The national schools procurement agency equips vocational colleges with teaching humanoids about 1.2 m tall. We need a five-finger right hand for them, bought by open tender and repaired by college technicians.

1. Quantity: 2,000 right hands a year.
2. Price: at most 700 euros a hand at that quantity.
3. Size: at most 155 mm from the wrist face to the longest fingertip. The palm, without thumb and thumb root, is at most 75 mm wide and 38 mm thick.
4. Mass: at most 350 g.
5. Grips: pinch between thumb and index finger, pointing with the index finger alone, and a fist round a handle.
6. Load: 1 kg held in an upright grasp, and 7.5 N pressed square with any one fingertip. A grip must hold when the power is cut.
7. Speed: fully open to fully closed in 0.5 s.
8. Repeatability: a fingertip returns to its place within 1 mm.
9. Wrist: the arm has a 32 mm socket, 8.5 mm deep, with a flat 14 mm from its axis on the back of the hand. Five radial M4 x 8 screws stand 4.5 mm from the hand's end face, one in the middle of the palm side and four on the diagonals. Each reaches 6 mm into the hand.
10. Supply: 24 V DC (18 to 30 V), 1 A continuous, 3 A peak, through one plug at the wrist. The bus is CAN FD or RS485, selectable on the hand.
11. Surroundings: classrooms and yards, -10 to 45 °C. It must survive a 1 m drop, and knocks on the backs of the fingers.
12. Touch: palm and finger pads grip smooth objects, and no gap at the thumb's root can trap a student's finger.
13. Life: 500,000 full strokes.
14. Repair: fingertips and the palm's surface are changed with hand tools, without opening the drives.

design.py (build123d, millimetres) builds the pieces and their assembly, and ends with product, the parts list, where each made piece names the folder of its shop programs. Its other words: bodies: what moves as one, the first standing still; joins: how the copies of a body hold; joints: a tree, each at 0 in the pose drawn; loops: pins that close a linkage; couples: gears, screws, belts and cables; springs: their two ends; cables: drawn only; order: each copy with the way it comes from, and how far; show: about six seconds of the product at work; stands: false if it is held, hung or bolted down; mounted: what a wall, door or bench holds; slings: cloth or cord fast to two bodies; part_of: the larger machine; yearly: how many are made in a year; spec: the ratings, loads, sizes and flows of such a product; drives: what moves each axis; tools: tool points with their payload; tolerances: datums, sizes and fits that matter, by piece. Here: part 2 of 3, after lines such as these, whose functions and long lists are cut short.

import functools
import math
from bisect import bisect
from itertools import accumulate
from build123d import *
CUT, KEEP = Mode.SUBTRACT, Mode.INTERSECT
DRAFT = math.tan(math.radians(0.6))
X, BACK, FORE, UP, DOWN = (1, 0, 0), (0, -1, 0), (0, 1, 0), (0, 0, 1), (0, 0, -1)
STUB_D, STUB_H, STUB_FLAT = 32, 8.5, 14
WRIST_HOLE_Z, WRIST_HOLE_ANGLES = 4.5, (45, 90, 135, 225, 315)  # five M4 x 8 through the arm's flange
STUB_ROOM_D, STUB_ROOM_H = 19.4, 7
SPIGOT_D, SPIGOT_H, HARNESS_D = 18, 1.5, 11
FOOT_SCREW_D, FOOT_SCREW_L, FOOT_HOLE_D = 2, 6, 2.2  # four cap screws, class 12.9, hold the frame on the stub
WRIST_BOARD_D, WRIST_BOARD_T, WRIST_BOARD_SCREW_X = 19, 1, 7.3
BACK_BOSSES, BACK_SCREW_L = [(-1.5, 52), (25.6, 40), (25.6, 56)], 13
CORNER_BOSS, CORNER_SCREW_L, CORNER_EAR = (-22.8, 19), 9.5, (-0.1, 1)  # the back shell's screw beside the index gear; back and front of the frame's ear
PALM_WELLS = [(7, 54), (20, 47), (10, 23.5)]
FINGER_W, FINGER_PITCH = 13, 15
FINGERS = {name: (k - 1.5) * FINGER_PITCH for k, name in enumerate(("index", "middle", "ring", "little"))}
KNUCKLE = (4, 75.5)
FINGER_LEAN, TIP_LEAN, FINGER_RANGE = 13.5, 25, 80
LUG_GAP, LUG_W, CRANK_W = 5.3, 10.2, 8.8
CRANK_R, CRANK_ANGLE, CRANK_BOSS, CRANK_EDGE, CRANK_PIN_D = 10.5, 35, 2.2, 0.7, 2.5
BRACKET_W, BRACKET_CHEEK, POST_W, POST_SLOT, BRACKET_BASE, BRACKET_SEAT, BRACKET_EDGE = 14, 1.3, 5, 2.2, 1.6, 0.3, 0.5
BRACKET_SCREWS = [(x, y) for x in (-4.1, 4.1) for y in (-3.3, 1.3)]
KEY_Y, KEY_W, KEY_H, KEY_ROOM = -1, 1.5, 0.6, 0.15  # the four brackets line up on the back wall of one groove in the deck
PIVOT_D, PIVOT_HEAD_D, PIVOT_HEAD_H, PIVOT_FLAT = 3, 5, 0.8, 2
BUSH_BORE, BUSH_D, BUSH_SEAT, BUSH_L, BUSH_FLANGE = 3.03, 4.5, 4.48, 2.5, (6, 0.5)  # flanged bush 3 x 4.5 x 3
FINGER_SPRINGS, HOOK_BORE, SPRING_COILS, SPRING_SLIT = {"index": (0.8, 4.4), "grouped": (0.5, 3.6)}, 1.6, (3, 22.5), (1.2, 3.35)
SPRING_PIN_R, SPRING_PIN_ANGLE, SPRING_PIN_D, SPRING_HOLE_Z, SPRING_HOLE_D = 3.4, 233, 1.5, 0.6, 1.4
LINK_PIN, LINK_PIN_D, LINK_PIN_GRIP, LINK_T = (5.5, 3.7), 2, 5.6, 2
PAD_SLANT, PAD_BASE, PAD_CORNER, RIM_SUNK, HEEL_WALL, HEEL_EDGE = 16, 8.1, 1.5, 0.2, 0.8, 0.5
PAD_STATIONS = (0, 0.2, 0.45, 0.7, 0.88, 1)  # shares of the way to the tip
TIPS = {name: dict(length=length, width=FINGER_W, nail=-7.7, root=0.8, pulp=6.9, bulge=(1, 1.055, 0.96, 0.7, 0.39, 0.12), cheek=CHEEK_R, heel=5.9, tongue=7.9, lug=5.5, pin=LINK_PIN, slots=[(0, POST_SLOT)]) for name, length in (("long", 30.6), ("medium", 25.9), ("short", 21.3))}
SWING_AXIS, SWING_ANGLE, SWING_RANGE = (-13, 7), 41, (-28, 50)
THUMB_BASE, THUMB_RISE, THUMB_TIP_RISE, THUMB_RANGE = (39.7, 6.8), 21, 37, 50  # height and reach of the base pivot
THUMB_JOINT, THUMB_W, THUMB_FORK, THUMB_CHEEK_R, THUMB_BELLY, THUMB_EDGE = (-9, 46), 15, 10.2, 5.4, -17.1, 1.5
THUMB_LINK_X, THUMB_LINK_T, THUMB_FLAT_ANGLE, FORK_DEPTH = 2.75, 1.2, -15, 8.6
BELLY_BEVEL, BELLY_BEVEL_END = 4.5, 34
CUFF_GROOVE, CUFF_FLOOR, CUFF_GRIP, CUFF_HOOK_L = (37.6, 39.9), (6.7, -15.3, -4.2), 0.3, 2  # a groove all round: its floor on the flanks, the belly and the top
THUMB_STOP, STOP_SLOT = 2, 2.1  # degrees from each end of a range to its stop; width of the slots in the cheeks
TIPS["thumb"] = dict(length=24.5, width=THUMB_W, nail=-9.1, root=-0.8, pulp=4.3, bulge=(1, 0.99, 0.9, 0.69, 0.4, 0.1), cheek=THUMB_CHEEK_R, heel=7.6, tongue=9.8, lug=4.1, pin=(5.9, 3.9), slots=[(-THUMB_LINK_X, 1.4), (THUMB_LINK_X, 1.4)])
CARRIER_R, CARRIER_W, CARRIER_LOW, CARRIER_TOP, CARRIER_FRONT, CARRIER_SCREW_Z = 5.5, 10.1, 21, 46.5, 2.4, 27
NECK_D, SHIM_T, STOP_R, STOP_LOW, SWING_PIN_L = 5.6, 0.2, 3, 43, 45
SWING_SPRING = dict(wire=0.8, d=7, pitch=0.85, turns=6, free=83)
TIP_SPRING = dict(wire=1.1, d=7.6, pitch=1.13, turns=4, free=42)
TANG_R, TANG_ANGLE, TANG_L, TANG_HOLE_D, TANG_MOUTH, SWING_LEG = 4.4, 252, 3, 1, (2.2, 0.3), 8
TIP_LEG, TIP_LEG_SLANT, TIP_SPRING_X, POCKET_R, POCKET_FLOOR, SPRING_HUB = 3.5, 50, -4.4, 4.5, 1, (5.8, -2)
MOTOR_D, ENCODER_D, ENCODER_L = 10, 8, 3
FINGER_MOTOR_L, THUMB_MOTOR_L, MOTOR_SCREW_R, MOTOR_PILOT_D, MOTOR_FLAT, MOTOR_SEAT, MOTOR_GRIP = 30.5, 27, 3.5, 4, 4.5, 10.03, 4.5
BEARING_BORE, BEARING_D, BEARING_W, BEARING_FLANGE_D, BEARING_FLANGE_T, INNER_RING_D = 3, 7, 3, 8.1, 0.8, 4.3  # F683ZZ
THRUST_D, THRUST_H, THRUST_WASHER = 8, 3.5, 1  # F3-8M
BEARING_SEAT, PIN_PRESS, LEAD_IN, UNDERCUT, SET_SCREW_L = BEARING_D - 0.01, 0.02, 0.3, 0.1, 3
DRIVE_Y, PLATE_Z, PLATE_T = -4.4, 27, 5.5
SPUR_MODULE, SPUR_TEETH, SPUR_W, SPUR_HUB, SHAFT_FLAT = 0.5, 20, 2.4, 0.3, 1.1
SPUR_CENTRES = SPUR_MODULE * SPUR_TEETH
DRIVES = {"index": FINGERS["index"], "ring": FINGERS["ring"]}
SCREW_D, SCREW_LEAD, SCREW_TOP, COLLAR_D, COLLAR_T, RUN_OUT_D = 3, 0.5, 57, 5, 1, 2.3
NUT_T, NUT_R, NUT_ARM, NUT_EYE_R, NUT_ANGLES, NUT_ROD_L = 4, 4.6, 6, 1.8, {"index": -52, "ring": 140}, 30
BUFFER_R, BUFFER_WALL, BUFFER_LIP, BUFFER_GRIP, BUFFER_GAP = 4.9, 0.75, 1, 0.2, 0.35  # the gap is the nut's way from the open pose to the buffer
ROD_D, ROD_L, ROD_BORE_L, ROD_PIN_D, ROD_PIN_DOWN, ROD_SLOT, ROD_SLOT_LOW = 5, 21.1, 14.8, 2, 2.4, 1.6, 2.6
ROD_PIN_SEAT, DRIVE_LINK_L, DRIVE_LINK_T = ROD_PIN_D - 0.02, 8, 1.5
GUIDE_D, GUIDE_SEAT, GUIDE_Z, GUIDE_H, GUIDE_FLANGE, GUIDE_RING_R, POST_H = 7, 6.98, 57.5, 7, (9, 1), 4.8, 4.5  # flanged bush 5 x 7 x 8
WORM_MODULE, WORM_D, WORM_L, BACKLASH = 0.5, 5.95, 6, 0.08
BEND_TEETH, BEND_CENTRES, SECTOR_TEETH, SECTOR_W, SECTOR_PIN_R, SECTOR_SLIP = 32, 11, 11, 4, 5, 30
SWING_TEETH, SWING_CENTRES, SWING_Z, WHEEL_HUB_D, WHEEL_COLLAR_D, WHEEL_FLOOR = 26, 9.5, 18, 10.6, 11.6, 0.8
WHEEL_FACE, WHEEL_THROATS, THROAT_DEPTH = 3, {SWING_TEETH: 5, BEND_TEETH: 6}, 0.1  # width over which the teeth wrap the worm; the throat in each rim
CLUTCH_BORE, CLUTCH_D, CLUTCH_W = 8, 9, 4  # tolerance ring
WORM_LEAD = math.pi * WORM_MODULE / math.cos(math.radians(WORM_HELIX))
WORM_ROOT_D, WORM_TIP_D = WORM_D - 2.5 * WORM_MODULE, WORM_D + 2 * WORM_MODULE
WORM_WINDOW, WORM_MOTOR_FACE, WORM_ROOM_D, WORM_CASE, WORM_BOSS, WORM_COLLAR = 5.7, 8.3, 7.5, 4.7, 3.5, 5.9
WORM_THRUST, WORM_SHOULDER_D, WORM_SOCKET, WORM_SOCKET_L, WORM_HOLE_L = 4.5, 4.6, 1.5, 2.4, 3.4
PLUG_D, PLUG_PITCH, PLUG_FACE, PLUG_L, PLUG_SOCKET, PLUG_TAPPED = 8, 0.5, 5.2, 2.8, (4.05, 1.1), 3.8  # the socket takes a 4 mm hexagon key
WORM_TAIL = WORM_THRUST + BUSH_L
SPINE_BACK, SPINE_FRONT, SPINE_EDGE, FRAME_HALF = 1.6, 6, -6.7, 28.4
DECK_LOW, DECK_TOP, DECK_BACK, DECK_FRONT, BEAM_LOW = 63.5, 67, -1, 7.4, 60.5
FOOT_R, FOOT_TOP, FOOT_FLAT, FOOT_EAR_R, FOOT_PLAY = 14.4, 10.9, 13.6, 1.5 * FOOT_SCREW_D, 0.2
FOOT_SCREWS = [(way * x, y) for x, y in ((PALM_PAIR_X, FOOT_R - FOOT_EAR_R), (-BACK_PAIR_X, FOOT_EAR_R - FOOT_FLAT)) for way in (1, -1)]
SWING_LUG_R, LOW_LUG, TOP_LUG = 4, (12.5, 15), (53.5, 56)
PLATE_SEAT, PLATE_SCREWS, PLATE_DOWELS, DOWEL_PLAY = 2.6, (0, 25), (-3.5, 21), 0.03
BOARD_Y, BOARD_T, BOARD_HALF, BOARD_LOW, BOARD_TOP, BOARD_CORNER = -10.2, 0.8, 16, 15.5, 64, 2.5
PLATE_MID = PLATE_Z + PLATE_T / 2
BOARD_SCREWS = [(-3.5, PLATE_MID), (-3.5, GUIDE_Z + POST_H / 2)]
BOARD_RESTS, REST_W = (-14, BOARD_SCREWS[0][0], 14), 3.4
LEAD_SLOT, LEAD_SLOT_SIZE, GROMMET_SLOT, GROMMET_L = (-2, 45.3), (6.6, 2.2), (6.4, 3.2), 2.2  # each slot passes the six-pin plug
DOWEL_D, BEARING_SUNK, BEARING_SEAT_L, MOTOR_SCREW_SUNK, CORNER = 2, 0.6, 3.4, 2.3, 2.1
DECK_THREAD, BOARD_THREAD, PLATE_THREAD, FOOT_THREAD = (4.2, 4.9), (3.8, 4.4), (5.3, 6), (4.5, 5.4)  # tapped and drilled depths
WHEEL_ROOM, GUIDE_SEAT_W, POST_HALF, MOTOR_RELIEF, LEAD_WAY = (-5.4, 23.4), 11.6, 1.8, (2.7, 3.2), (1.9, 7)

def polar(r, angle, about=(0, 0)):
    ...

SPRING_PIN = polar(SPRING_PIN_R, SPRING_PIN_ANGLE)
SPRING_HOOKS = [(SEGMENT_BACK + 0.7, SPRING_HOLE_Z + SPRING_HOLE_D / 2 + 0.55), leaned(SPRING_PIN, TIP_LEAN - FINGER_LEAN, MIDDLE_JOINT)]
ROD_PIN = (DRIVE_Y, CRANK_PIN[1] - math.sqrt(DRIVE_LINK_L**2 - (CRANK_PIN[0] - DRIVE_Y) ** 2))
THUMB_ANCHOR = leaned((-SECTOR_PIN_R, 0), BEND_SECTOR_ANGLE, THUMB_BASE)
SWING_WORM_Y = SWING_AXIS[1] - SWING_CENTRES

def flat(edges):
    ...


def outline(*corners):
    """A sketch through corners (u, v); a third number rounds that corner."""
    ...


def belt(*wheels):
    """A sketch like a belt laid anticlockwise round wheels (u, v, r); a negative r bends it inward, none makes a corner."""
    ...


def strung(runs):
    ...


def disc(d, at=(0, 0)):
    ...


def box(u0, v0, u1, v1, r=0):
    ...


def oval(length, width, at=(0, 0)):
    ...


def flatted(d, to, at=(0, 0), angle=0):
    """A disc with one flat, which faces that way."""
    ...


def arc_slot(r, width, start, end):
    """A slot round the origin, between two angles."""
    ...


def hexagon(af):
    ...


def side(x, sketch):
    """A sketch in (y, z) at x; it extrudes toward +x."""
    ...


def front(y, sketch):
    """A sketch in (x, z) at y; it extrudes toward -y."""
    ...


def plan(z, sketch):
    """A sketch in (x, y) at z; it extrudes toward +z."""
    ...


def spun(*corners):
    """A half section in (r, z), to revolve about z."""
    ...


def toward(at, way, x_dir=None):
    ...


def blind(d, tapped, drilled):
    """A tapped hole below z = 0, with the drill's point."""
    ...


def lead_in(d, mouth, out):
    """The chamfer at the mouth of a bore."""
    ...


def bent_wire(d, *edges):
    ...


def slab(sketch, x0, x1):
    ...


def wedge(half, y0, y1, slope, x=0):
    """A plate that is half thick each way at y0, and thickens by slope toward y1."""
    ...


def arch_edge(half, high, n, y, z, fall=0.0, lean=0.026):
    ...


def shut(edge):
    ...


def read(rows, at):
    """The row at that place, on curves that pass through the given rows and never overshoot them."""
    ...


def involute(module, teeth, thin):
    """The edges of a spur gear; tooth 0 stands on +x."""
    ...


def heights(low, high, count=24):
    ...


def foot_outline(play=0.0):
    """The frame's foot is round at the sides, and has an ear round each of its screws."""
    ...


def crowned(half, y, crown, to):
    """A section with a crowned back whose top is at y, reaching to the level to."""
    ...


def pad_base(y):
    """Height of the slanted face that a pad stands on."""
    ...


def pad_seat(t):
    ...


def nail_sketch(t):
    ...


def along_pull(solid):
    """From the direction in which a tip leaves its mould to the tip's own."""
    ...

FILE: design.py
def tip_rib(t):
    """The core that a pad is keyed and bonded on."""
    end, low, high = t["length"] - 4.5, t["nail"] + 1.5, t["pulp"] - 3
    return slab(outline((low, pad_base(low) - 0.5), (high, pad_base(high) - 0.5), (high, 12, 1), (high - 2.2, (12 + end) / 2 + 1, 3), (low + 2, end), (low, end)), -3, 3) & wedge(1.7, low - 1, 8, -0.04)


def tongue_sketch(heel):
    return strung([tuple(Vector(*polar(heel, a)) for a in (160, 220, 270 + PAD_SLANT)), (Vector(3.3, -2),), (Vector(3.1, 7.6),), (Vector(-3, 6.4),), (Vector(1 - heel, 5),)])


def tip_slots(t):
    inner = t["heel"] - HEEL_WALL
    room = Rot(0, 0, PAD_SLANT) * belt((0, 0, inner), (12, -0.4 - inner), (12, max(6.1, inner + 0.3)), (2, max(5.8, inner + 0.05)))
    mouth = Rot(0, 0, PAD_SLANT) * outline((0.3, -inner + 0.3), (0.1, -9), (12, -9), (12, -inner + 0.3))
    return [slab(room, -7, 7).fuse(slab(mouth, -7, 7)) & along_pull(wedge(w / 2 - 0.08, -8, 14, DRAFT, x)) for x, w in t["slots"]]


def spring_room(kind, out=THUMB_FORK / 2):
    """A finger's spring passes the heel in a slit; the thumb's lies in a pocket in the tongue's side."""
    if kind != "thumb":
        wide, back = SPRING_SLIT
        return along_pull(slab(box(-back, -TIPS[kind]["heel"] - 0.5, 1, -3), -1, 1) & wedge(wide / 2, -back, 1, DRAFT))
    leg = -(TIP_SPRING["d"] + TIP_SPRING["wire"]) / 2
    pocket = belt((0, 0, POCKET_R), (0, -9), (POCKET_R + 0.5, -9)).fuse(box(leg, 0, -2, TIP_LEG + 0.2, 0.3)).clean().face()
    return along_pull(slab(pocket, -out, POCKET_FLOOR))


def tip_holes(kind):
    """Cut after moulding: the pivot and the link pin's hole are reamed, the seat of a finger spring's pin is drilled."""
    return [(PIVOT_D, (0, 0)), (LINK_PIN_D, TIPS[kind]["pin"]), *([(SPRING_PIN_D - 0.05, SPRING_PIN)] if kind != "thumb" else [])]


@functools.cache
def tip_body(kind):
    t = TIPS[kind]
    half, nail, root, clear, heel = t["width"] / 2, t["nail"], t["root"], t["cheek"] + 0.35, t["heel"]
    rim_end = polar(clear, 90 + TIP_LEAN)
    rim_end = (9, rim_end[1] + (9 - rim_end[0]) * math.tan(math.radians(TIP_LEAN - 3 * (kind == "thumb"))) - 0.3 * (kind == "thumb"))
    under = [(nail - 1, root - 0.2), (nail + 1, root), (-clear - 0.9, root + 1), (0, 0, -clear), rim_end]
    with BuildPart() as plate:
        extrude(front(0, nail_sketch(t)), 10)
        extrude(plan(-5, crowned(half + 0.5, nail, 1, 0)), 50, mode=KEEP)
        fillet([e for e in plate.edges() if e.bounding_box().max.Y < -3 and e.center().Z > 0], 0.5)
    with BuildPart() as rim:
        extrude(plan(-2, flat(shut(arch_edge(half - 0.1, t["pulp"] - RIM_SUNK - nail - 1.6, 3.4, nail + 1.6, 0)).edges())), 16)
        extrude(side(-half, outline((-12, -3), (10, -3), (10, pad_base(10) + PAD_CORNER), (-12, pad_base(-12) + PAD_CORNER))), t["width"], mode=KEEP)
    with BuildPart() as tongue:
        extrude(side(-half, tongue_sketch(heel)), t["width"])
        add(along_pull(wedge(t["tongue"] / 2 + 0.06, -10, 14, -DRAFT)), mode=KEEP)
        for way in (-1, 1):
            r, x = heel + 0.02, t["tongue"] / 2 + 0.06
            edge = outline((r, x, HEEL_EDGE), (r, x - 1), (r + 1, x - 1), (r + 1, x + 1), (r - 1, x + 1), (r - 1, x))
            revolve(Plane((0, 0, 0), x_dir=(0, *polar(1, 165)), z_dir=(0, *polar(way, 75))) * edge, Axis.X, 130, mode=CUT)
        add(slab(outline((nail + 1, root), (-4, root + 0.3), (-4, 5), (nail + 1.3, 5)), -half, half) & along_pull(wedge(t["tongue"] / 2 + 0.06, -10, 14, -DRAFT)))
    with BuildPart() as lug:
        extrude(side(-half, belt((1, -3.5), (*t["pin"], 2.2), (t["pulp"] - 2, 8.3), (1, 6.6))), t["width"])
        add(along_pull(wedge(t["lug"] / 2 + 0.14, -8, 14, -DRAFT)), mode=KEEP)
    with BuildPart() as tip:
        add([plate.part, rim.part])
        extrude(side(-10, belt(*under, (9, 40), (nail - 1, 40))), 20, mode=KEEP)
        add(pad_seat(t), mode=CUT)
        add([tongue.part, lug.part, tip_rib(t)])
        add([*tip_slots(t), spring_room(kind)], mode=CUT)
        if kind == "thumb":
            add(slab(disc(SPRING_HUB[0]), SPRING_HUB[1], POCKET_FLOOR))  # carries the spring, and lengthens the pivot's bearing
    return tip.part


def tip(kind):
    with BuildPart() as part:
        add(tip_body(kind))
        for d, at in tip_holes(kind):
            extrude(side(-THUMB_W / 2, disc(d, at)), THUMB_W, mode=CUT)
    return part.part


@functools.cache
def pad_outside(kind):
    t = TIPS[kind]
    floor, half, r, end = t["nail"] + 1.2, t["width"] / 2 - 0.08, 0.35 * t["width"], t["length"] - 0.4
    sections = []
    for k in range(15):
        z = 5.5 + (end - 5.5) * math.sin(k / 14 * 1.45) / math.sin(1.45)
        over = max(0, z - (t["length"] - 0.1 - r))
        width = half - 0.3 * z / t["length"] - r + math.sqrt(r * r - over * over)
        share = read(list(zip(PAD_STATIONS, t["bulge"])), max(0, (z - 9) / (end - 9)))[1]
        sections.append(shut(arch_edge(width, (t["pulp"] - floor) * share, 3.4 - 0.7 * k / 14, floor, z)))
    return Solid.make_loft(sections)


def pad(kind):
    with BuildPart() as part:
        add(pad_outside(kind))
        add(pad_seat(TIPS[kind]), mode=KEEP)
        add(tip_rib(TIPS[kind]), mode=CUT)
    return part.part


def make_long_tip():
    return tip("long")


def make_medium_tip():
    return tip("medium")


def make_short_tip():
    return tip("short")


def make_thumb_tip():
    return tip("thumb")


def make_long_pad():
    return pad("long")


def make_medium_pad():
    return pad("medium")


def make_short_pad():
    return pad("short")


def make_thumb_pad():
    return pad("thumb")


PIVOT_PINS = {"finger": FINGER_W - 2 * PIVOT_HEAD_H, "thumb": THUMB_W - 2 * PIVOT_HEAD_H}
PIVOT_PLAY, PIVOT_THREAD = 0.03, (3.8, 4.6)


def flatted_pin(length):
    """Its head lies above z = 0."""
    r, head = (PIVOT_D - PIVOT_PLAY) / 2, PIVOT_HEAD_D / 2
    with BuildPart() as pin:
        revolve(spun((0, PIVOT_HEAD_H), (head - 0.2, PIVOT_HEAD_H), (head, PIVOT_HEAD_H - 0.2), (head, 0), (r, 0), (r, LEAD_IN - length), (r - LEAD_IN, -length), (0, -length)), Axis.Z)
        extrude(plan(0, box(PIVOT_FLAT, -3, 3, 3)), PIVOT_HEAD_H, mode=CUT)
    return pin.part


def pivot_pin(kind):
    """A sleeve pin: its far end is tapped M2."""
    with BuildPart() as pin:
        add(flatted_pin(PIVOT_PINS[kind]))
        add(toward((0, 0, -PIVOT_PINS[kind]), DOWN) * blind(2, *PIVOT_THREAD), mode=CUT)
    return pin.part


def make_finger_pin():
    return pivot_pin("finger")


def make_thumb_pin():
    return pivot_pin("thumb")


LINK_PIN_HEAD, LINK_PIN_END, END_PLAY, CLIP_GROOVE = (3.2, 0.6), 0.8, 0.05, {1.5: 0.5, 1.9: 0.6}  # grooves to DIN 6799
KNUCKLE_SHAFT_L, KNUCKLE_GRIP = BRACKET_W - BRACKET_SEAT - 0.1, (BRACKET_W - POST_SLOT) / 2 - BRACKET_SEAT + 0.2


def make_knuckle_shaft():
    """One to a finger, so that the brackets need not stand in line. Its clip lies in the slot of the bracket's post, where the shaft carries no load."""
    with BuildPart() as shaft:
        add(flatted_pin(KNUCKLE_SHAFT_L))
        add(ring(1.9, PIVOT_HEAD_D, -KNUCKLE_GRIP - CLIP_GROOVE[1.9], -KNUCKLE_GRIP), mode=CUT)
    return shaft.part


def make_link_pin():
    r, (d, h), grip, far = (LINK_PIN_D - PIVOT_PLAY) / 2, LINK_PIN_HEAD, LINK_PIN_GRIP, LINK_PIN_GRIP + CLIP_GROOVE[1.5]
    with BuildPart() as pin:
        revolve(spun((0, h), (d / 2 - 0.15, h), (d / 2, h - 0.15), (d / 2, 0), (r, 0), (r, -grip), (0.75, -grip), (0.75, -far), (r, -far), (r, 0.2 - far - LINK_PIN_END), (r - 0.2, -far - LINK_PIN_END), (0, -far - LINK_PIN_END)), Axis.Z)
    return pin.part


# From the middle to each end and to each groove, and the play in the cranks. The cross rod's clips lie between the cranks, the crank pin's between the index finger's lugs.
# With that of shafts and bushes, the cross rod's play takes a step of 0.17 between two brackets.
CRANK_RODS = {"cross": (FINGER_PITCH + CRANK_W / 2, FINGER_PITCH - CRANK_W / 2 - 0.7, 0.08), "index": (CRANK_W / 2, LUG_GAP / 2 - 0.7, PIVOT_PLAY)}


def crank_rod(kind):
    half, a, play = CRANK_RODS[kind]
    r, b = (CRANK_PIN_D - play) / 2, a + CLIP_GROOVE[1.9]
    end = [(r, a), (0.95, a), (0.95, b), (r, b), (r, half - LEAD_IN), (r - LEAD_IN, half), (0, half)]
    with BuildPart() as rod:
        revolve(spun(*end, *((x, -z) for x, z in end[::-1])), Axis.Z)
    return rod.part


def make_cross_rod():
    return crank_rod("cross")


def make_crank_pin():
    return crank_rod("index")


# ---------------------------------------------------------------- thumb


def thumb_profile():
    y, z = THUMB_JOINT
    return belt((0, 0, 4), (y + THUMB_CHEEK_R + 4, 9.5, -4), (y, z, THUMB_CHEEK_R), (y - 4.7, z + 0.6, 2), (THUMB_BELLY + 10, z - 11, 10), (THUMB_BELLY + 2.5, -WORM_WINDOW + 2.5, 2.5))


THUMB_LEAD_HOLE = (-2.1, WORM_MOTOR_FACE + THUMB_MOTOR_L - ENCODER_L / 2)
WORM_BORES = [(BUSH_SEAT, -WORM_TAIL, 0), (WORM_ROOM_D, -WORM_THRUST, WORM_MOTOR_FACE), (PLUG_D, PLUG_TAPPED, WORM_MOTOR_FACE)]  # bush, worm, M8 x 0.5
MOTOR_SET_SCREW, LEAD_SLIT = WORM_MOTOR_FACE + MOTOR_GRIP / 2, (1, THUMB_LINK_X - 1)
STOP_ANGLES = [180 + way * (THUMB_RANGE / 2 + THUMB_STOP - math.degrees((STOP_SLOT - DOWEL_D) / 2 / SECTOR_PIN_R)) for way in (-1, 1)]


def belly_bevel(way):
    """A 45 degree bevel along the belly's edge, which runs out under the cuff."""
    x, y, r = way * (THUMB_W / 2 + 0.5), THUMB_BELLY + BELLY_BEVEL + 0.5, BELLY_BEVEL + 1
    run_out = Solid.make_cone(r, 0, r, Plane((x, y - r, BELLY_BEVEL_END), z_dir=(0, 1, 0)))
    return Solid.extrude(plan(-10, outline((x, y), (x - r, y - r), (x + r, y - r))), (0, 0, BELLY_BEVEL_END + 10)).fuse(run_out)

def make_thumb_segment():
    half, fork, axis = THUMB_W / 2, THUMB_FORK / 2, -BEND_CENTRES
    with BuildPart() as segment:
        extrude(side(-half, thumb_profile()), THUMB_W)
        fillet([e for e in segment.edges() if abs(abs(e.center().X) - half) < 0.01], THUMB_EDGE)
        extrude(side(-WORM_BOSS, box(axis - WORM_BOSS, -WORM_TAIL, axis + WORM_BOSS, -1)), 2 * WORM_BOSS)  # boss for the worm's bush
        add([belly_bevel(way) for way in (-1, 1)], mode=CUT)  # room for the bellows
        extrude(front(5, box(-fork, THUMB_JOINT[1] - FORK_DEPTH, fork, 60, 2.1)), 25, mode=CUT)
        extrude(front(5, box(-fork, -12, fork, WORM_MOTOR_FACE + 2.6, 2.1)), 5 - axis - WORM_CASE + 0.2, mode=CUT)  # room for the carrier's arms
        extrude(front(5, box(-fork, -12, fork, 0, 2.1)), 5 - axis - WORM_BOSS, mode=CUT)
        extrude(front(5, box(-fork, -WORM_THRUST, fork, WORM_WINDOW, 2.1)), 5 - axis - 1.7, mode=CUT)  # window to the sector
        extrude(front(5, box(THUMB_LINK_X - 1.1, 7, THUMB_LINK_X + 1.1, 45)), 12.8, mode=CUT)  # way of the link
        for d, z0, z1 in (*WORM_BORES, (MOTOR_SEAT, WORM_MOTOR_FACE, 60)):
            extrude(plan(z0, disc(d, (0, axis))), z1 - z0, mode=CUT)
        extrude(side(0, disc(2, (axis, MOTOR_SET_SCREW))), half, mode=CUT)
        extrude(front(0, oval(*GROMMET_SLOT, THUMB_LEAD_HOLE)), 8.7, mode=CUT)  # for the motor's lead
        extrude(front(0, box(LEAD_SLIT[0], THUMB_LEAD_HOLE[1], LEAD_SLIT[1], 45)), 8.7, mode=CUT)  # the lead slides down it edgewise as the motor goes in
        extrude(side(-half, arc_slot(SECTOR_PIN_R, STOP_SLOT, *STOP_ANGLES)), THUMB_W, mode=CUT)  # its ends stop the thumb on the sector's pin
        extrude(plan(CUFF_GROOVE[0], box(-10, -20, 10, 0).cut(box(-CUFF_FLOOR[0], CUFF_FLOOR[1], CUFF_FLOOR[0], CUFF_FLOOR[2])).face()), CUFF_GROOVE[1] - CUFF_GROOVE[0], dir=UP, mode=CUT)  # groove for the cuff
        for at in ((0, 0), THUMB_JOINT):
            extrude(side(-half, disc(PIVOT_D, at)), THUMB_W, mode=CUT)
            extrude(side(-half, disc(PIVOT_HEAD_D + 0.2, at)), PIVOT_HEAD_H, mode=CUT)
            extrude(side(half - PIVOT_HEAD_H, flatted(PIVOT_HEAD_D + 0.2, PIVOT_FLAT + 0.1, at, THUMB_FLAT_ANGLE)), PIVOT_HEAD_H, mode=CUT)
            add(lead_in(PIVOT_D, (half - PIVOT_HEAD_H, *at), X), mode=CUT)
    return segment.part


CARRIER_SLOT = (-SECTOR_W / 2 - 0.05, THUMB_LINK_X + THUMB_LINK_T / 2 + 0.1)
WHEEL_LOW, NECK_TOP = LOW_LUG[1] + BUSH_FLANGE[1], TOP_LUG[0] - BUSH_FLANGE[1] - SHIM_T - END_PLAY
SPIGOT_LOW = WHEEL_LOW + WHEEL_FLOOR
TANG = polar(TANG_R, 270 - SWING_ANGLE - TANG_ANGLE)


def stop_face(x):
    """The carrier's back lies flat on the frame's rib: on its side when the swing is open, on its front when it is closed."""
    normal = math.radians(180 + SWING_ANGLE + SWING_RANGE[0] - THUMB_STOP if x > 0 else 90 + SWING_ANGLE + SWING_RANGE[1] + THUMB_STOP)
    return x, (STOP_R - x * math.sin(normal)) / math.cos(normal)


def make_thumb_carrier():
    half, low, face, foot, (mouth, sunk) = CARRIER_W / 2, CARRIER_LOW, CARRIER_FRONT, CLUTCH_BORE / 2, TANG_MOUTH
    with BuildPart() as carrier:
        extrude(front(CARRIER_TOP, outline((-half, -CARRIER_R, 4), (half, -CARRIER_R, 4), (half, 14), (-half, 14))), CARRIER_TOP - low)
        extrude(side(-half, belt((low, -8), (CARRIER_TOP, -8), (CARRIER_TOP, foot), (*THUMB_BASE, 3.2), (*THUMB_ANCHOR, 1.9), (29.5, face + 2.1, -2.1), (24.2, face + 2.1, -2.1), (low + 1, foot + 0.1), (low, foot + 0.1))), CARRIER_W, mode=KEEP)
        extrude(front(CARRIER_TOP, outline(stop_face(-half - 1), stop_face(-0.4), stop_face(half + 1), (half + 1, -8), (-half - 1, -8))), CARRIER_TOP - STOP_LOW, mode=CUT)
        extrude(front(50, box(CARRIER_SLOT[0], NECK_D / 2 + 0.1, CARRIER_SLOT[1], 20)), 22, mode=CUT)
        add(toward((0, 0, 0), FORE) * turned((0, SPIGOT_LOW), (foot - 0.3, SPIGOT_LOW), (foot, SPIGOT_LOW + 0.3), (foot, low), (0, low)))
        extrude(front(NECK_TOP, disc(NECK_D)), NECK_TOP - CARRIER_TOP)
        extrude(side(-half, disc(PIVOT_D, THUMB_BASE)), CARRIER_W, mode=CUT)
        extrude(side(-half, disc(DOWEL_D - PIN_PRESS, THUMB_ANCHOR)), CARRIER_W, mode=CUT)
        extrude(front(NECK_TOP, disc(PIVOT_D + 0.02)), NECK_TOP - SPIGOT_LOW, mode=CUT)
        extrude(side(-half, disc(2, (CARRIER_SCREW_Z, 0))), half, mode=CUT)
        extrude(front(CARRIER_TOP, disc(TANG_HOLE_D, TANG)), TANG_L + 0.5, mode=CUT)
        add([lead_in(PIVOT_D, (0, SPIGOT_LOW, 0), BACK), lead_in(PIVOT_D, (half, *THUMB_BASE), X)], mode=CUT)
        add(toward((TANG[0], CARRIER_TOP, TANG[1]), BACK) * turned((0, 0), (mouth / 2, 0), (mouth / 2, sunk), (0, sunk + 0.3 * mouth)), mode=CUT)  # room for the tang's bend
    return carrier.part


JOURNAL_D, WORM_ENDS = PIVOT_D - PIVOT_PLAY, (PLUG_SOCKET[1] + 0.15 - PLUG_FACE - PLUG_L, WORM_TAIL - 0.1)  # one end stays under the floor of the plug's socket
WORM_SHOULDERS = (0.04 - PLUG_FACE, WORM_THRUST - BUSH_FLANGE[1])


def make_worm():
    """It runs in a bush at one end and in the plug at the other; the gearmotor's hexagon only turns it."""
    root, tip, half, journal, shoulder = WORM_ROOT_D / 2, WORM_TIP_D / 2, WORM_L / 2, JOURNAL_D / 2, WORM_SHOULDER_D / 2
    flank = lambda r: WORM_LEAD / 4 + (r - WORM_D / 2) * math.tan(math.radians(20))
    groove = spun((root + 0.01, -flank(root)), (tip + 0.1, -flank(tip + 0.1)), (tip + 0.1, flank(tip + 0.1)), (root + 0.01, flank(root)))
    turn = Solid.sweep(groove, Wire([Edge.make_helix(WORM_LEAD, WORM_LEAD, WORM_D / 2)]), is_frenet=True)
    end = lambda way, face, far: [(tip, way * (half - 0.5)), (tip - 0.5, way * half), (shoulder, way * half), (shoulder, face), (journal, face), (journal, far - way * 0.2), (journal - 0.2, far), (0, far)]
    with BuildPart() as worm:
        revolve(spun(*end(-1, WORM_SHOULDERS[0], WORM_ENDS[0])[::-1], *end(1, WORM_SHOULDERS[1], WORM_ENDS[1])), Axis.Z)
        for k in range(-3, 3):
            add(Pos(0, 0, k * WORM_LEAD) * turn, mode=CUT)
        extrude(plan(WORM_ENDS[0], hexagon(WORM_SOCKET + 0.02)), WORM_SOCKET_L, mode=CUT)
        add(Pos(0, 0, WORM_ENDS[0]) * turned((0, 0), (WORM_SOCKET / 2, 0), (WORM_SOCKET / 2, WORM_HOLE_L), (0, WORM_HOLE_L + 0.3 * WORM_SOCKET)), mode=CUT)
    return worm.part


def make_worm_plug():
    """The worm's bearing on the motor's side. It is screwed in until the end play is gone, and eased back a twelfth of a turn."""
    r, (across, deep) = PLUG_D / 2, PLUG_SOCKET
    with BuildPart() as plug:
        revolve(spun((PIVOT_D / 2, 0), (r - 0.3, 0), (r, 0.3), (r, PLUG_L), (PIVOT_D / 2, PLUG_L)), Axis.Z)
        extrude(plan(PLUG_L - deep, hexagon(across)), deep, mode=CUT)
    return plug.part


SECTOR_HUB_R = 3.2


def pitch_radius(teeth):
    return WORM_LEAD * teeth / (2 * math.pi)


def rim_radius(teeth):
    return pitch_radius(teeth) + WORM_MODULE + THROAT_DEPTH


def throat(teeth):
    d = WHEEL_THROATS[teeth]
    return Solid.make_torus(rim_radius(teeth) - THROAT_DEPTH + d / 2, d / 2)


def gap_section(teeth, z):
    """The gap between two teeth, z above the worm's axis. There the worm's thread is a rack, and the flanks are what it leaves as the wheel rolls on it.
    The floor is level, and beyond the wrapped width the gap only follows the lead"""
    r, pitch, slope, rise = pitch_radius(teeth), WORM_D / 2, math.tan(math.radians(20)), WORM_LEAD / (2 * math.pi)
    wrap = max(-WHEEL_FACE / 2, min(WHEEL_FACE / 2, z))
    deepest, outermost = math.sqrt((WORM_TIP_D / 2) ** 2 - wrap**2), pitch - 1.1 * WORM_MODULE

    def flank(way, y):
        reach = math.hypot(y, wrap)
        along = way * ((WORM_LEAD / 2 + BACKLASH) / 2 - slope * (reach - pitch)) + rise * (math.atan2(wrap, y) + (z - wrap) / pitch)
        touch = (y - pitch) / (way * slope * y / reach + rise * wrap / reach**2)
        return Vector(*polar(math.hypot(r + pitch - y, touch), math.degrees(math.atan2(touch, r + pitch - y) + (along - touch) / r)), z)

    feet = [Vector(*polar(r - 1.25 * WORM_MODULE, math.degrees((way * 0.22 + rise * z / pitch) / r)), z) for way in (-1, 1)]
    a, b = (Edge.make_spline([flank(way, y) for y in heights(deepest, outermost, 4)], parameters=list(range(5))) for way in (-1, 1))
    return Wire([Edge.make_line(*feet), Edge.make_line(feet[1], b @ 0), b, Edge.make_line(b @ 1, a @ 1), a, Edge.make_line(a @ 0, feet[0])])


def tooth_gaps(teeth, numbers, width):
    """The gaps after those teeth; tooth 0 stands on +x."""
    half = WHEEL_FACE / 2
    gap = Solid.make_loft([gap_section(teeth, z) for z in heights(-half, half, 4)])
    if width > WHEEL_FACE:
        gap = gap.fuse(*(Solid.make_loft([gap_section(teeth, way * z) for z in (half, width / 2)], ruled=True) for way in (-1, 1)))
    return [Rot(0, 0, (k + 0.5) * 360 / teeth) * gap for k in numbers]


def sector_blank():
    rim, span = rim_radius(BEND_TEETH), 180 * SECTOR_TEETH / BEND_TEETH - 3.5
    tangent = span + math.degrees(math.acos(SECTOR_HUB_R / rim))
    return strung([tuple(Vector(*polar(rim, a)) for a in (-span, 0, span)), tuple(Vector(*polar(SECTOR_HUB_R, a)) for a in (tangent, 180, -tangent))])


def sector_slot(width=STOP_SLOT):
    return arc_slot(SECTOR_PIN_R, width, math.degrees((STOP_SLOT - DOWEL_D) / 2 / SECTOR_PIN_R), SECTOR_SLIP)


def make_worm_sector():
    """The tip's spring and the grip hold the end of its slot on the carrier's pin; a knock on the thumb's back folds the thumb along the slot."""
    reach = SECTOR_TEETH // 2 + 1
    with BuildPart() as sector:
        extrude(plan(-SECTOR_W / 2, sector_blank()), SECTOR_W)
        add(throat(BEND_TEETH), mode=CUT)
        add(tooth_gaps(BEND_TEETH, range(-reach, reach), SECTOR_W), mode=CUT)
        extrude(plan(-SECTOR_W, disc(PIVOT_D)), 2 * SECTOR_W, mode=CUT)
        extrude(plan(-SECTOR_W, sector_slot()), 2 * SECTOR_W, mode=CUT)
    return sector.part


WHEEL_LEVELS = [z - SWING_Z for z in (WHEEL_LOW, SPIGOT_LOW, CARRIER_LOW - 0.1)]


def make_swing_wheel():
    """A cup on the carrier's spigot. The tolerance ring between them slips at 1.1 N m, twice the drive's peak."""
    low, floor, top = WHEEL_LEVELS
    with BuildPart() as wheel:
        extrude(plan(-WHEEL_FACE / 2, disc(2 * rim_radius(SWING_TEETH))), WHEEL_FACE)
        add(throat(SWING_TEETH), mode=CUT)
        add(tooth_gaps(SWING_TEETH, range(SWING_TEETH), WHEEL_FACE), mode=CUT)
        extrude(plan(low, disc(WHEEL_HUB_D)), -low)
        extrude(disc(WHEEL_COLLAR_D), top)
        revolve(spun((0, low), (BUSH_BORE / 2 + 0.035, low), (BUSH_BORE / 2 + 0.035, floor), (CLUTCH_D / 2, floor), (CLUTCH_D / 2, top - LEAD_IN), (CLUTCH_D / 2 + LEAD_IN, top), (0, top)), Axis.Z, mode=CUT)
    return wheel.part


def coil(spring, start, sweep):
    """A right-hand coil up from z = 0."""
    return Rot(0, 0, start) * Edge.make_helix(spring["pitch"], spring["pitch"] * sweep / 360, spring["d"] / 2)


def leg_way(turns, end):
    """A leg leaves its coil square to the axis."""
    return Vector((turns % end).X, (turns % end).Y).normalized()


def tip_spring_path():
    """From the leg in the tip to the leg on the floor of the segment's fork; the coil's axis is z."""
    turns = coil(TIP_SPRING, 180, 360 * TIP_SPRING["turns"] + TIP_LEG_SLANT)
    drop = FORK_DEPTH + (turns @ 1).Y - TIP_SPRING["wire"] / 2 * math.sin(math.radians(TIP_LEG_SLANT))
    return [Edge.make_line(turns @ 0 - leg_way(turns, 0) * TIP_LEG, turns @ 0), turns, Edge.make_line(turns @ 1, turns @ 1 + leg_way(turns, 1) * (drop / math.cos(math.radians(TIP_LEG_SLANT))))]


def make_thumb_spring():
    """It opens the tip with 110 to 200 N mm, and through the link the whole thumb."""
    with BuildPart() as spring:
        add(bent_wire(TIP_SPRING["wire"], *tip_spring_path()))
    return spring.part


def swing_spring_path():
    """From the tang in the carrier to the leg on the edge of the frame's spine."""
    r, wire, corner = SWING_SPRING["d"] / 2, SWING_SPRING["wire"], Vector(SPINE_EDGE - SWING_AXIS[0], SPINE_FRONT - SWING_AXIS[1])
    start = TANG_ANGLE + math.degrees(math.acos(r / TANG_R))
    end = 270 + math.degrees(math.atan2(corner.Y, corner.X) + math.asin((r + wire / 2) / corner.length))
    turns = coil(SWING_SPRING, start, 360 * SWING_SPRING["turns"] + end - start)
    way, bend = leg_way(turns, 0), 1.5 * wire
    knee, down = turns @ 0 - way * (math.sqrt(TANG_R**2 - r**2) - bend), Vector(DOWN)
    heel = knee + (down - way) * bend
    return [Edge.make_line(heel + down * (TANG_L - bend), heel), Edge.make_tangent_arc(heel, -down, knee), Edge.make_line(knee, turns @ 0), turns, Edge.make_line(turns @ 1, turns @ 1 + leg_way(turns, 1) * SWING_LEG)]


def make_swing_spring():
    """It turns the carrier toward open with 30 to 70 N mm, so that the worm always bears on one flank."""
    with BuildPart() as spring:
        add(bent_wire(SWING_SPRING["wire"], *swing_spring_path()))
    return spring.part


# ---------------------------------------------------------------- wrist, frame and finger drives


def make_wrist_stub():
    r, spigot, top = STUB_D / 2, SPIGOT_D / 2 - 0.02, STUB_H + SPIGOT_H
    with BuildPart() as stub:
        revolve(spun((STUB_ROOM_D / 2 + 0.3, 0), (r - 0.4, 0), (r, 0.4), (r, STUB_H), (spigot, STUB_H), (spigot, top - 0.3), (spigot - 0.3, top), (HARNESS_D / 2, top), (HARNESS_D / 2, STUB_ROOM_H), (STUB_ROOM_D / 2, STUB_ROOM_H), (STUB_ROOM_D / 2, 0.3)), Axis.Z)
        extrude(plan(0, box(-r, -r, r, -STUB_FLAT)), STUB_H, mode=CUT)
        for angle in WRIST_HOLE_ANGLES:
            extrude(Rot(0, 0, angle) * side(8, disc(4, (0, WRIST_HOLE_Z))), 9, mode=CUT)
        for at in FOOT_SCREWS:
            add(Pos(*at, STUB_H) * blind(FOOT_SCREW_D, *FOOT_THREAD), mode=CUT)
        for way in (-1, 1):
            extrude(plan(STUB_ROOM_H, disc(1.6, (way * WRIST_BOARD_SCREW_X, 0))), 3, mode=CUT)
    return stub.part


DECK_SCREWS = [(x + u, KNUCKLE[0] + v) for x in FINGERS.values() for u, v in BRACKET_SCREWS]
SPINE_HOLES = [*((2.2, (x, PLATE_MID)) for x in PLATE_SCREWS), *((DOWEL_D + DOWEL_PLAY, (x, PLATE_MID)) for x in PLATE_DOWELS), *((2.4, at) for at in BACK_BOSSES), *((2, at) for at in PALM_WELLS)]
WORM_CASE_ENDS = (SWING_AXIS[0] - WORM_TAIL, SWING_AXIS[0] + WORM_MOTOR_FACE)
WORM_CASE_FRONT = SWING_WORM_Y + WORM_CASE - 0.2  # the wall between the plug's thread and the wheel


def make_frame():
    (sx, sy), (tail, face), wy, lug, r = SWING_AXIS, WORM_CASE_ENDS, SWING_WORM_Y, SWING_LUG_R, CORNER
    low, high, post, mouth, rib = SWING_Z - WORM_CASE, SWING_Z + WORM_CASE, BOARD_SCREWS[1][0], face + MOTOR_GRIP, sx + STOP_R
    foot = foot_outline()
    seats = [(DRIVES["index"] - GUIDE_SEAT_W / 2, DRIVES["index"] + GUIDE_SEAT_W / 2), (post - POST_HALF, DRIVES["ring"] + GUIDE_SEAT_W / 2)]
    with BuildPart() as pedestal:
        extrude(plan(FOOT_TOP, box(-FOOT_R, SPINE_BACK, FOOT_R, SPINE_FRONT)), low - FOOT_TOP)
        extrude(front(SPINE_BACK, outline((-FOOT_R, STUB_H), (mouth + 3, STUB_H), (mouth + 3, FOOT_TOP), (mouth, FOOT_TOP, r), (mouth, low), (-FOOT_R, low))), SPINE_BACK - wy + WORM_CASE)
        extrude(front(sy + lug, outline((-FOOT_R, STUB_H), (sx + lug + 3, STUB_H), (sx + lug + 3, FOOT_TOP), (sx + lug, FOOT_TOP, r), (sx + lug, low), (-FOOT_R, low))), sy + lug - SPINE_BACK)
        extrude(plan(STUB_H, foot), low - STUB_H, mode=KEEP)
    with BuildPart() as frame:
        extrude(plan(STUB_H, foot), FOOT_TOP - STUB_H)
        add(pedestal.part)
        extrude(front(SPINE_FRONT, outline((sx, low), (17, low, 2), (FRAME_HALF, 25.5, 3), (FRAME_HALF, DECK_TOP), (-FRAME_HALF, DECK_TOP), (-FRAME_HALF, 56, 1.5), (sx - lug, TOP_LUG[0]), (SPINE_EDGE, TOP_LUG[0], r), (SPINE_EDGE, LOW_LUG[1]), (sx, LOW_LUG[1]))), SPINE_FRONT - SPINE_BACK)
        extrude(front(sy - STOP_R, outline((rib, STOP_LOW + 0.3), (SPINE_EDGE, STOP_LOW + 0.3, r), (SPINE_EDGE, STOP_LOW - 3), (0, STOP_LOW - 3), (0, TOP_LUG[1]), (sx, TOP_LUG[1]), (sx, TOP_LUG[0]), (rib, TOP_LUG[0], r))), sy - STOP_R - SPINE_BACK)  # stops the swing both ways
        extrude(plan(BEAM_LOW, outline((-FRAME_HALF, SPINE_FRONT), (FRAME_HALF, SPINE_FRONT), (FRAME_HALF - 2, DECK_FRONT), (2 - FRAME_HALF, DECK_FRONT))), DECK_TOP - BEAM_LOW)
        extrude(front(SPINE_BACK, outline((-FRAME_HALF, GUIDE_Z), (seats[0][1], GUIDE_Z), (seats[0][1], DECK_LOW, r), (seats[1][0], DECK_LOW, r), (seats[1][0], GUIDE_Z), (seats[1][1], GUIDE_Z), (seats[1][1], DECK_LOW, r),
                                          (FRAME_HALF, DECK_LOW), (FRAME_HALF, DECK_TOP), (-FRAME_HALF, DECK_TOP))), SPINE_BACK - DECK_BACK)
        for x in DRIVES.values():
            extrude(plan(GUIDE_Z, belt((x, DRIVE_Y, GUIDE_RING_R), (x + GUIDE_RING_R, 0), (x - GUIDE_RING_R, 0))), GUIDE_H)
            extrude(plan(GUIDE_Z, disc(GUIDE_SEAT, (x, DRIVE_Y))), GUIDE_H, mode=CUT)
            extrude(plan(GUIDE_Z + GUIDE_H, disc(GUIDE_FLANGE[0] + 0.3, (x, DRIVE_Y))), 6, mode=CUT)
            add(lead_in(GUIDE_SEAT, (x, DRIVE_Y, GUIDE_Z + GUIDE_H), UP), mode=CUT)
        extrude(side(-FRAME_HALF, box(KNUCKLE[0] + KEY_Y - KEY_W / 2, DECK_TOP - KEY_H - 0.2, KNUCKLE[0] + KEY_Y + KEY_W / 2, DECK_TOP)), 2 * FRAME_HALF, mode=CUT)
        extrude(plan(GUIDE_Z, box(post - POST_HALF, BOARD_Y, post + POST_HALF, 0)), POST_H)  # post for the main board
        extrude(plan(TOP_LUG[0], box(sx - lug, SPINE_BACK, sx + lug, sy + lug)), TOP_LUG[1] - TOP_LUG[0])
        extrude(plan(LOW_LUG[0], outline((sx - lug, SPINE_BACK), (sx + lug, SPINE_BACK), (sx + lug, sy + lug), (sx - lug, sy + lug, lug))), LOW_LUG[1] - LOW_LUG[0])
        extrude(side(tail, box(wy - WORM_BOSS, low, SPINE_BACK, high)), BUSH_L)
        extrude(front(CORNER_EAR[1], belt((*CORNER_BOSS, 2.4), (tail, low), (tail, high))), CORNER_EAR[1] - CORNER_EAR[0])  # ear for the back shell
        extrude(front(CORNER_EAR[1], disc(2.4, CORNER_BOSS)), CORNER_EAR[1] - CORNER_EAR[0], mode=CUT)
        extrude(front(WORM_CASE_FRONT, belt((tail + 1.3, low), (mouth, low), (mouth, SWING_Z + WORM_COLLAR), (face - 1, SWING_Z + WORM_COLLAR), (face - 3.4, high + r, -r), (tail + 1.3, high))), WORM_CASE_FRONT - wy + WORM_CASE)  # worm case
        extrude(front(SPINE_BACK, outline((face - 4, STUB_H), (mouth + 3, STUB_H), (mouth + 3, FOOT_TOP), (mouth, FOOT_TOP, r), (mouth, SWING_Z + WORM_COLLAR), (face - 1, SWING_Z + WORM_COLLAR), (face - 1, FOOT_TOP, r), (face - 4, FOOT_TOP))), SPINE_BACK - wy + WORM_COLLAR)  # collar round the gearhead
        extrude(front(12, box(-30, LOW_LUG[1], *WHEEL_ROOM, r)), 12 - WORM_CASE_FRONT, mode=CUT)  # room for the wheel
        extrude(front(12, box(-30, LOW_LUG[1], sx, 30)), 12 - wy - WORM_BOSS, mode=CUT)
        extrude(front(12, box(sx - WORM_THRUST, LOW_LUG[1], sx + WORM_WINDOW, 30, r)), 12 - wy - 1.7, mode=CUT)  # window to the worm
        extrude(front(MOTOR_RELIEF[0], box(mouth, SWING_Z - MOTOR_RELIEF[1], 30, SWING_Z + MOTOR_RELIEF[1], r)), 2, mode=CUT)  # room for the motor
        for d, x0, x1 in (*WORM_BORES, (MOTOR_SEAT, WORM_MOTOR_FACE, WORM_MOTOR_FACE + MOTOR_GRIP + 3)):
            extrude(side(sx + x0, disc(d, (wy, SWING_Z))), x1 - x0, mode=CUT)
        extrude(front(SPINE_FRONT, disc(2, (sx + MOTOR_SET_SCREW, SWING_Z))), SPINE_FRONT - wy, mode=CUT)
        add(Pos(*SWING_AXIS) * turned((0, STUB_H), (BUSH_SEAT / 2, STUB_H), (BUSH_SEAT / 2, TOP_LUG[1] + 1), (0, TOP_LUG[1] + 1 + 0.3 * BUSH_SEAT)), mode=CUT)
        revolve(spun((0, STUB_H), (SPIGOT_D / 2 + LEAD_IN, STUB_H), (SPIGOT_D / 2, STUB_H + LEAD_IN), (SPIGOT_D / 2, STUB_H + SPIGOT_H + 0.1), (0, STUB_H + SPIGOT_H + 0.1)), Axis.Z, mode=CUT)
        extrude(plan(STUB_H, box(LEAD_WAY[0], -7.5, LEAD_WAY[1], SPINE_BACK, r)), FOOT_TOP - STUB_H, mode=CUT)  # way of the wrist leads
        extrude(front(PLATE_SEAT, box(-10, PLATE_Z - 0.15, 30, PLATE_Z + PLATE_T + 0.15)), 2, mode=CUT)
        extrude(front(SPINE_FRONT, oval(*GROMMET_SLOT, LEAD_SLOT)), SPINE_FRONT - SPINE_BACK, mode=CUT)
        for at in FOOT_SCREWS:
            extrude(plan(STUB_H, disc(FOOT_HOLE_D, at)), FOOT_TOP - STUB_H, mode=CUT)
        for at in DECK_SCREWS:
            add(Pos(*at, DECK_TOP) * blind(1.6, *DECK_THREAD), mode=CUT)
        for d, at in SPINE_HOLES:
            extrude(front(SPINE_FRONT, disc(d, at)), SPINE_FRONT - SPINE_BACK, mode=CUT)
        add(toward((post, BOARD_Y, BOARD_SCREWS[1][1]), BACK) * blind(1.6, *BOARD_THREAD), mode=CUT)
    return frame.part


NUT_RODS = [polar(NUT_ARM, NUT_ANGLES[name], (x, DRIVE_Y)) for name, x in DRIVES.items()]


def make_drive_plate():
    back, pad, top = DRIVE_Y - BUFFER_R, BOARD_SCREWS[0][0], PLATE_Z + PLATE_T
    rests = [p for x in BOARD_RESTS for p in ((x - REST_W / 2 - 1, back, 2.1), (x - REST_W / 2, BOARD_Y), (x + REST_W / 2, BOARD_Y), (x + REST_W / 2 + 1, back, 2.1))]
    with BuildPart() as plate:
        extrude(plan(PLATE_Z, outline(*rests[1:], (27.4, back, 4.7), (27.4, PLATE_SEAT), (SPINE_EDGE + 0.6, PLATE_SEAT), (SPINE_EDGE - 1.6, DRIVE_Y + 4.7, 2.1), (rests[1][0], DRIVE_Y + 4.7))), PLATE_T)
        extrude(plan(PLATE_Z, belt((DRIVES["index"], DRIVE_Y, BUFFER_R), (*NUT_RODS[0], 2), (-BOARD_HALF - 0.3, BOARD_Y), (BOARD_RESTS[0], BOARD_Y), (BOARD_RESTS[0], DRIVE_Y + 4.7))), PLATE_T)
        for x, rod in zip(DRIVES.values(), NUT_RODS):
            motor = x + SPUR_CENTRES
            extrude(plan(PLATE_Z, disc(BEARING_SEAT, (x, DRIVE_Y))), BEARING_SEAT_L, mode=CUT)
            extrude(plan(PLATE_Z, disc(BUSH_SEAT, (x, DRIVE_Y))), PLATE_T, mode=CUT)
            add([lead_in(BEARING_SEAT, (x, DRIVE_Y, PLATE_Z + BEARING_SUNK), DOWN), lead_in(BUSH_SEAT, (x, DRIVE_Y, top), UP), lead_in(MOTOR_PILOT_D, (motor, DRIVE_Y, top), UP)], mode=CUT)
            extrude(plan(PLATE_Z, disc(BEARING_FLANGE_D + 0.2, (x, DRIVE_Y))), BEARING_SUNK, mode=CUT)
            extrude(plan(PLATE_Z, disc(MOTOR_PILOT_D, (motor, DRIVE_Y))), PLATE_T, mode=CUT)
            extrude(plan(PLATE_Z, belt((motor - MOTOR_SCREW_R, DRIVE_Y, 1.7), (motor + MOTOR_SCREW_R, DRIVE_Y, 1.7))), MOTOR_SCREW_SUNK, mode=CUT)
            for way in (-1, 1):
                extrude(plan(PLATE_Z, disc(1.8, (motor + way * MOTOR_SCREW_R, DRIVE_Y))), PLATE_T, mode=CUT)
            extrude(plan(PLATE_Z, disc(DOWEL_D - PIN_PRESS, rod)), PLATE_T, mode=CUT)
        for x in PLATE_SCREWS:
            add(toward((x, PLATE_SEAT, PLATE_MID), FORE) * blind(2, *PLATE_THREAD), mode=CUT)
        for x in PLATE_DOWELS:
            extrude(front(PLATE_SEAT, disc(DOWEL_D - PIN_PRESS, (x, PLATE_MID))), 4, mode=CUT)
        add(toward((pad, BOARD_Y, PLATE_MID), BACK) * blind(1.6, *BOARD_THREAD), mode=CUT)
    return plate.part


SCREW_GROOVE_TOP = PLATE_Z + BEARING_SUNK - BEARING_FLANGE_T + END_PLAY
GEAR_TOP = SCREW_GROOVE_TOP - CLIP_GROOVE[1.9]
GEAR_LOW = GEAR_TOP - SPUR_HUB - SPUR_W
THRUST_Z = PLATE_Z + PLATE_T + BUSH_FLANGE[1]
COLLAR_Z = THRUST_Z + THRUST_H
SCREW_THREAD_LOW = COLLAR_Z + COLLAR_T + CLIP_GROOVE[1.9]
SCREW_GROOVES = [(0.95, SCREW_GROOVE_TOP), (SCREW_D / 2 - UNDERCUT, COLLAR_Z), (RUN_OUT_D / 2, SCREW_THREAD_LOW)]  # radius and upper edge: clip, undercut, run-out

def make_lead_screw():
    """Its collar stands on a thrust bearing; a clip under the lower bearing keeps it in."""
    r, collar = SCREW_D / 2, COLLAR_D / 2
    with BuildPart() as screw:
        revolve(spun((0, GEAR_LOW), (r - 0.3, GEAR_LOW), (r, GEAR_LOW + 0.3), (r, COLLAR_Z), (collar, COLLAR_Z), (collar, COLLAR_Z + COLLAR_T), (r, COLLAR_Z + COLLAR_T), (r, SCREW_TOP - 0.35), (r - 0.35, SCREW_TOP), (0, SCREW_TOP)), Axis.Z)
        for bottom, top in SCREW_GROOVES:
            revolve(spun((bottom, top), (collar, top), (collar, top - CLIP_GROOVE[1.9]), (bottom, top - CLIP_GROOVE[1.9])), Axis.Z, mode=CUT)
        extrude(plan(GEAR_LOW, box(SHAFT_FLAT, -2, 2, 2)), GEAR_TOP - GEAR_LOW + 0.1, mode=CUT)
    return screw.part


def spur_sketch():
    return flat(involute(SPUR_MODULE, SPUR_TEETH, 0.04))


def spur_bore():
    return flatted(SCREW_D + 0.03, SHAFT_FLAT + 0.015)


def make_spur_gear():
    with BuildPart() as gear:
        extrude(spur_sketch(), SPUR_W)
        extrude(plan(SPUR_W, disc(INNER_RING_D + 0.5)), SPUR_HUB)
        extrude(spur_bore(), SPUR_W + SPUR_HUB, mode=CUT)
    return gear.part


def nut_blank():
    return belt((0, 0, NUT_R), (NUT_ARM, 0, NUT_EYE_R))


def make_lead_nut():
    """Its eye slides on a rod, which keeps it from turning."""
    with BuildPart() as nut:
        extrude(nut_blank(), NUT_T)
        extrude(disc(SCREW_D), NUT_T, mode=CUT)
        extrude(disc(DOWEL_D + 0.1, (NUT_ARM, 0)), NUT_T, mode=CUT)
    return nut.part


ROD_LOW, ROD_BORE_D = ROD_PIN_DOWN - ROD_L, SCREW_D + 0.2
NUT_Z = ROD_PIN[1] + ROD_LOW - NUT_T
BUFFER_H = NUT_Z - BUFFER_GAP - PLATE_Z - PLATE_T


def buffer_hollow():
    foot, bore, lip, grip = (THRUST_D - BUFFER_GRIP) / 2, BUFFER_R - BUFFER_WALL, COLLAR_D / 2 + 0.4, BUSH_FLANGE[1] + THRUST_WASHER
    return turned((0, 0), (foot, 0), (foot, grip), (bore, grip + 0.8), (bore - 0.03, BUFFER_H - BUFFER_LIP), (lip, BUFFER_H - BUFFER_LIP), (lip, BUFFER_H), (0, BUFFER_H))


def make_nut_buffer():
    """It stands still on the drive plate, round the thrust bearing, and stops the nut 0.9 short of the screw's collar. Nothing turns on it, so only the thread has to be undone."""
    with BuildPart() as buffer:
        revolve(spun((0, 0), (BUFFER_R, 0), (BUFFER_R - BUFFER_H * DRAFT, BUFFER_H), (0, BUFFER_H)), Axis.Z)
        add(buffer_hollow(), mode=CUT)
    return buffer.part


def make_push_rod():
    """The finger's spring holds it down on the nut, and a knock on the finger's back lifts it off. Its origin is the pin of its fork."""
    r, bore = ROD_D / 2, ROD_BORE_D / 2
    with BuildPart() as rod:
        revolve(spun((bore, ROD_LOW), (r - LEAD_IN, ROD_LOW), (r, ROD_LOW + LEAD_IN), (r, ROD_PIN_DOWN), (0, ROD_PIN_DOWN), (0, ROD_LOW + ROD_BORE_L + 0.6 * bore), (bore, ROD_LOW + ROD_BORE_L)), Axis.Z)
        extrude(side(-ROD_SLOT / 2, box(-3, -ROD_SLOT_LOW, 3, 3)), ROD_SLOT, mode=CUT)
        extrude(side(-3, disc(ROD_PIN_SEAT)), 6, mode=CUT)
    return rod.part


# ---------------------------------------------------------------- boards


BOARD_CUTS = [*((1.8, at) for at in BOARD_SCREWS), (5.4, BACK_BOSSES[0])]


def main_board_corners():
    """In the board's own plane: x as in the hand, y up the hand."""
    half, c = BOARD_HALF, BOARD_CORNER
    return [(c - half, BOARD_LOW), (half - c, BOARD_LOW), (half, BOARD_LOW + c), (half, BOARD_TOP), (-half, BOARD_TOP), (-half, BOARD_LOW + c)]


def make_main_board():
    with BuildPart() as board:
        extrude(outline(*main_board_corners()), BOARD_T)
        for d, at in BOARD_CUTS:
            extrude(disc(d, at), BOARD_T, mode=CUT)
        with BuildSketch(Pos(*LEAD_SLOT)):
            SlotOverall(*LEAD_SLOT_SIZE)
        extrude(amount=BOARD_T, mode=CUT)
    return board.part


def make_wrist_board():
    with BuildPart() as board:
        extrude(disc(WRIST_BOARD_D), WRIST_BOARD_T)
        for way in (-1, 1):
            extrude(disc(1.8, (way * WRIST_BOARD_SCREW_X, 0)), WRIST_BOARD_T, mode=CUT)
    return board.part


# ---------------------------------------------------------------- bought parts


def turned(*corners):
    with BuildPart() as part:
        revolve(spun(*corners), Axis.Z)
    return part.part


def ring(bore, d, low, high):
    return turned((bore / 2, low), (d / 2, low), (d / 2, high), (bore / 2, high))


def make_cap_screw(d, length):
    head, key = {1.6: (3, 1.5), 2: (3.8, 1.5)}[d]
    with BuildPart() as screw:
        revolve(spun((0, d), (head / 2 - 0.1, d), (head / 2, d - 0.15), (head / 2, 0), (d / 2, 0), (d / 2, 0.2 - length), (d / 2 - 0.2, -length), (0, -length)), Axis.Z)
        extrude(plan(0.45 * d, hexagon(key)), d, mode=CUT)
    return screw.part


def make_cross_screw(d, length, head, high, point=0.2):
    with BuildPart() as screw:
        revolve(spun((0, high), (head / 2 - 0.4 * high, high), (head / 2, 0.5 * high), (head / 2, 0), (d / 2, 0), (d / 2, point - length), (max(d / 2 - point, 0.2), -length), (0, -length)), Axis.Z)
        for turn in (0, 90):
            extrude(Rot(0, 0, turn) * side(-0.2, outline((-0.55 * d, high), (-0.25, high - 0.5 * d), (0.25, high - 0.5 * d), (0.55 * d, high))), 0.4, mode=CUT)
    return screw.part


def make_torx_screw(d, length, head, high):
    lobes = [(*polar(0.68, 30 * k), 0.2) if k % 2 == 0 else (*polar(0.76, 30 * k), -0.14) for k in range(12)]  # T6
    with BuildPart() as screw:
        revolve(spun((0, high), (head / 2 - 0.4 * high, high), (head / 2, 0.5 * high), (head / 2, 0), (d / 2, 0), (d / 2, 0.2 - length), (d / 2 - 0.2, -length), (0, -length)), Axis.Z)
        extrude(plan(high - 0.9, belt(*lobes)), 0.9, mode=CUT)
    return screw.part


def make_set_screw():
    with BuildPart() as screw:
        revolve(spun((0, 0), (1, 0), (1, 0.25 - SET_SCREW_L), (0.75, -SET_SCREW_L), (0, -SET_SCREW_L)), Axis.Z)
        extrude(hexagon(0.9), -1.2, mode=CUT)
    return screw.part


def make_bush(bore, d, length, flange):
    """The flange lies below z = 0, the seat above it."""
    r, rim, low = bore / 2, flange[0] / 2, -flange[1]
    return turned((r + 0.2, low), (rim, low), (rim, 0), (d / 2, 0), (d / 2, length - 0.2), (d / 2 - 0.2, length), (r, length), (r, low + 0.2))


def make_finger_spring(kind):
    """As fitted, from the middle of its lower hook up to the middle of the other, whose long shank slants to clear the pivot; the coils are drawn as a tube"""
    (wire, d), top, (low, high) = FINGER_SPRINGS[kind], math.dist(*SPRING_HOOKS) - 0.05, SPRING_COILS
    r, at = (HOOK_BORE + wire) / 2, lambda y, z: Vector(0, y, z)
    slant = math.degrees(math.asin(r / (top - high + wire / 2)))
    eye = [at(*polar(r, a, (0, top))) for a in (-slant, 90, 190)]
    with BuildPart() as spring:
        add(ring(d - 2 * wire, d, low, high))
        add([ring(HOOK_BORE - 0.2, d - wire, low, low + wire), Solid.make_cylinder((d - wire) / 2, wire, Plane((0, 0, high - wire)))])
        add(bent_wire(wire, Edge.make_line(at(r, low + wire / 2), at(r, 0)), Edge.make_three_point_arc(at(r, 0), at(0, -r), at(-r, 0)), Edge.make_line(at(-r, 0), at(-r, 0.8))))
        add(bent_wire(wire, Edge.make_line(at(0, high - wire / 2), eye[0]), Edge.make_three_point_arc(*eye)))
    return spring.part


def make_dowel(d, length):
    c = d / 10
    return turned((0, 0), (d / 2 - c, 0), (d / 2, c), (d / 2, length - c), (d / 2 - c, length), (0, length))
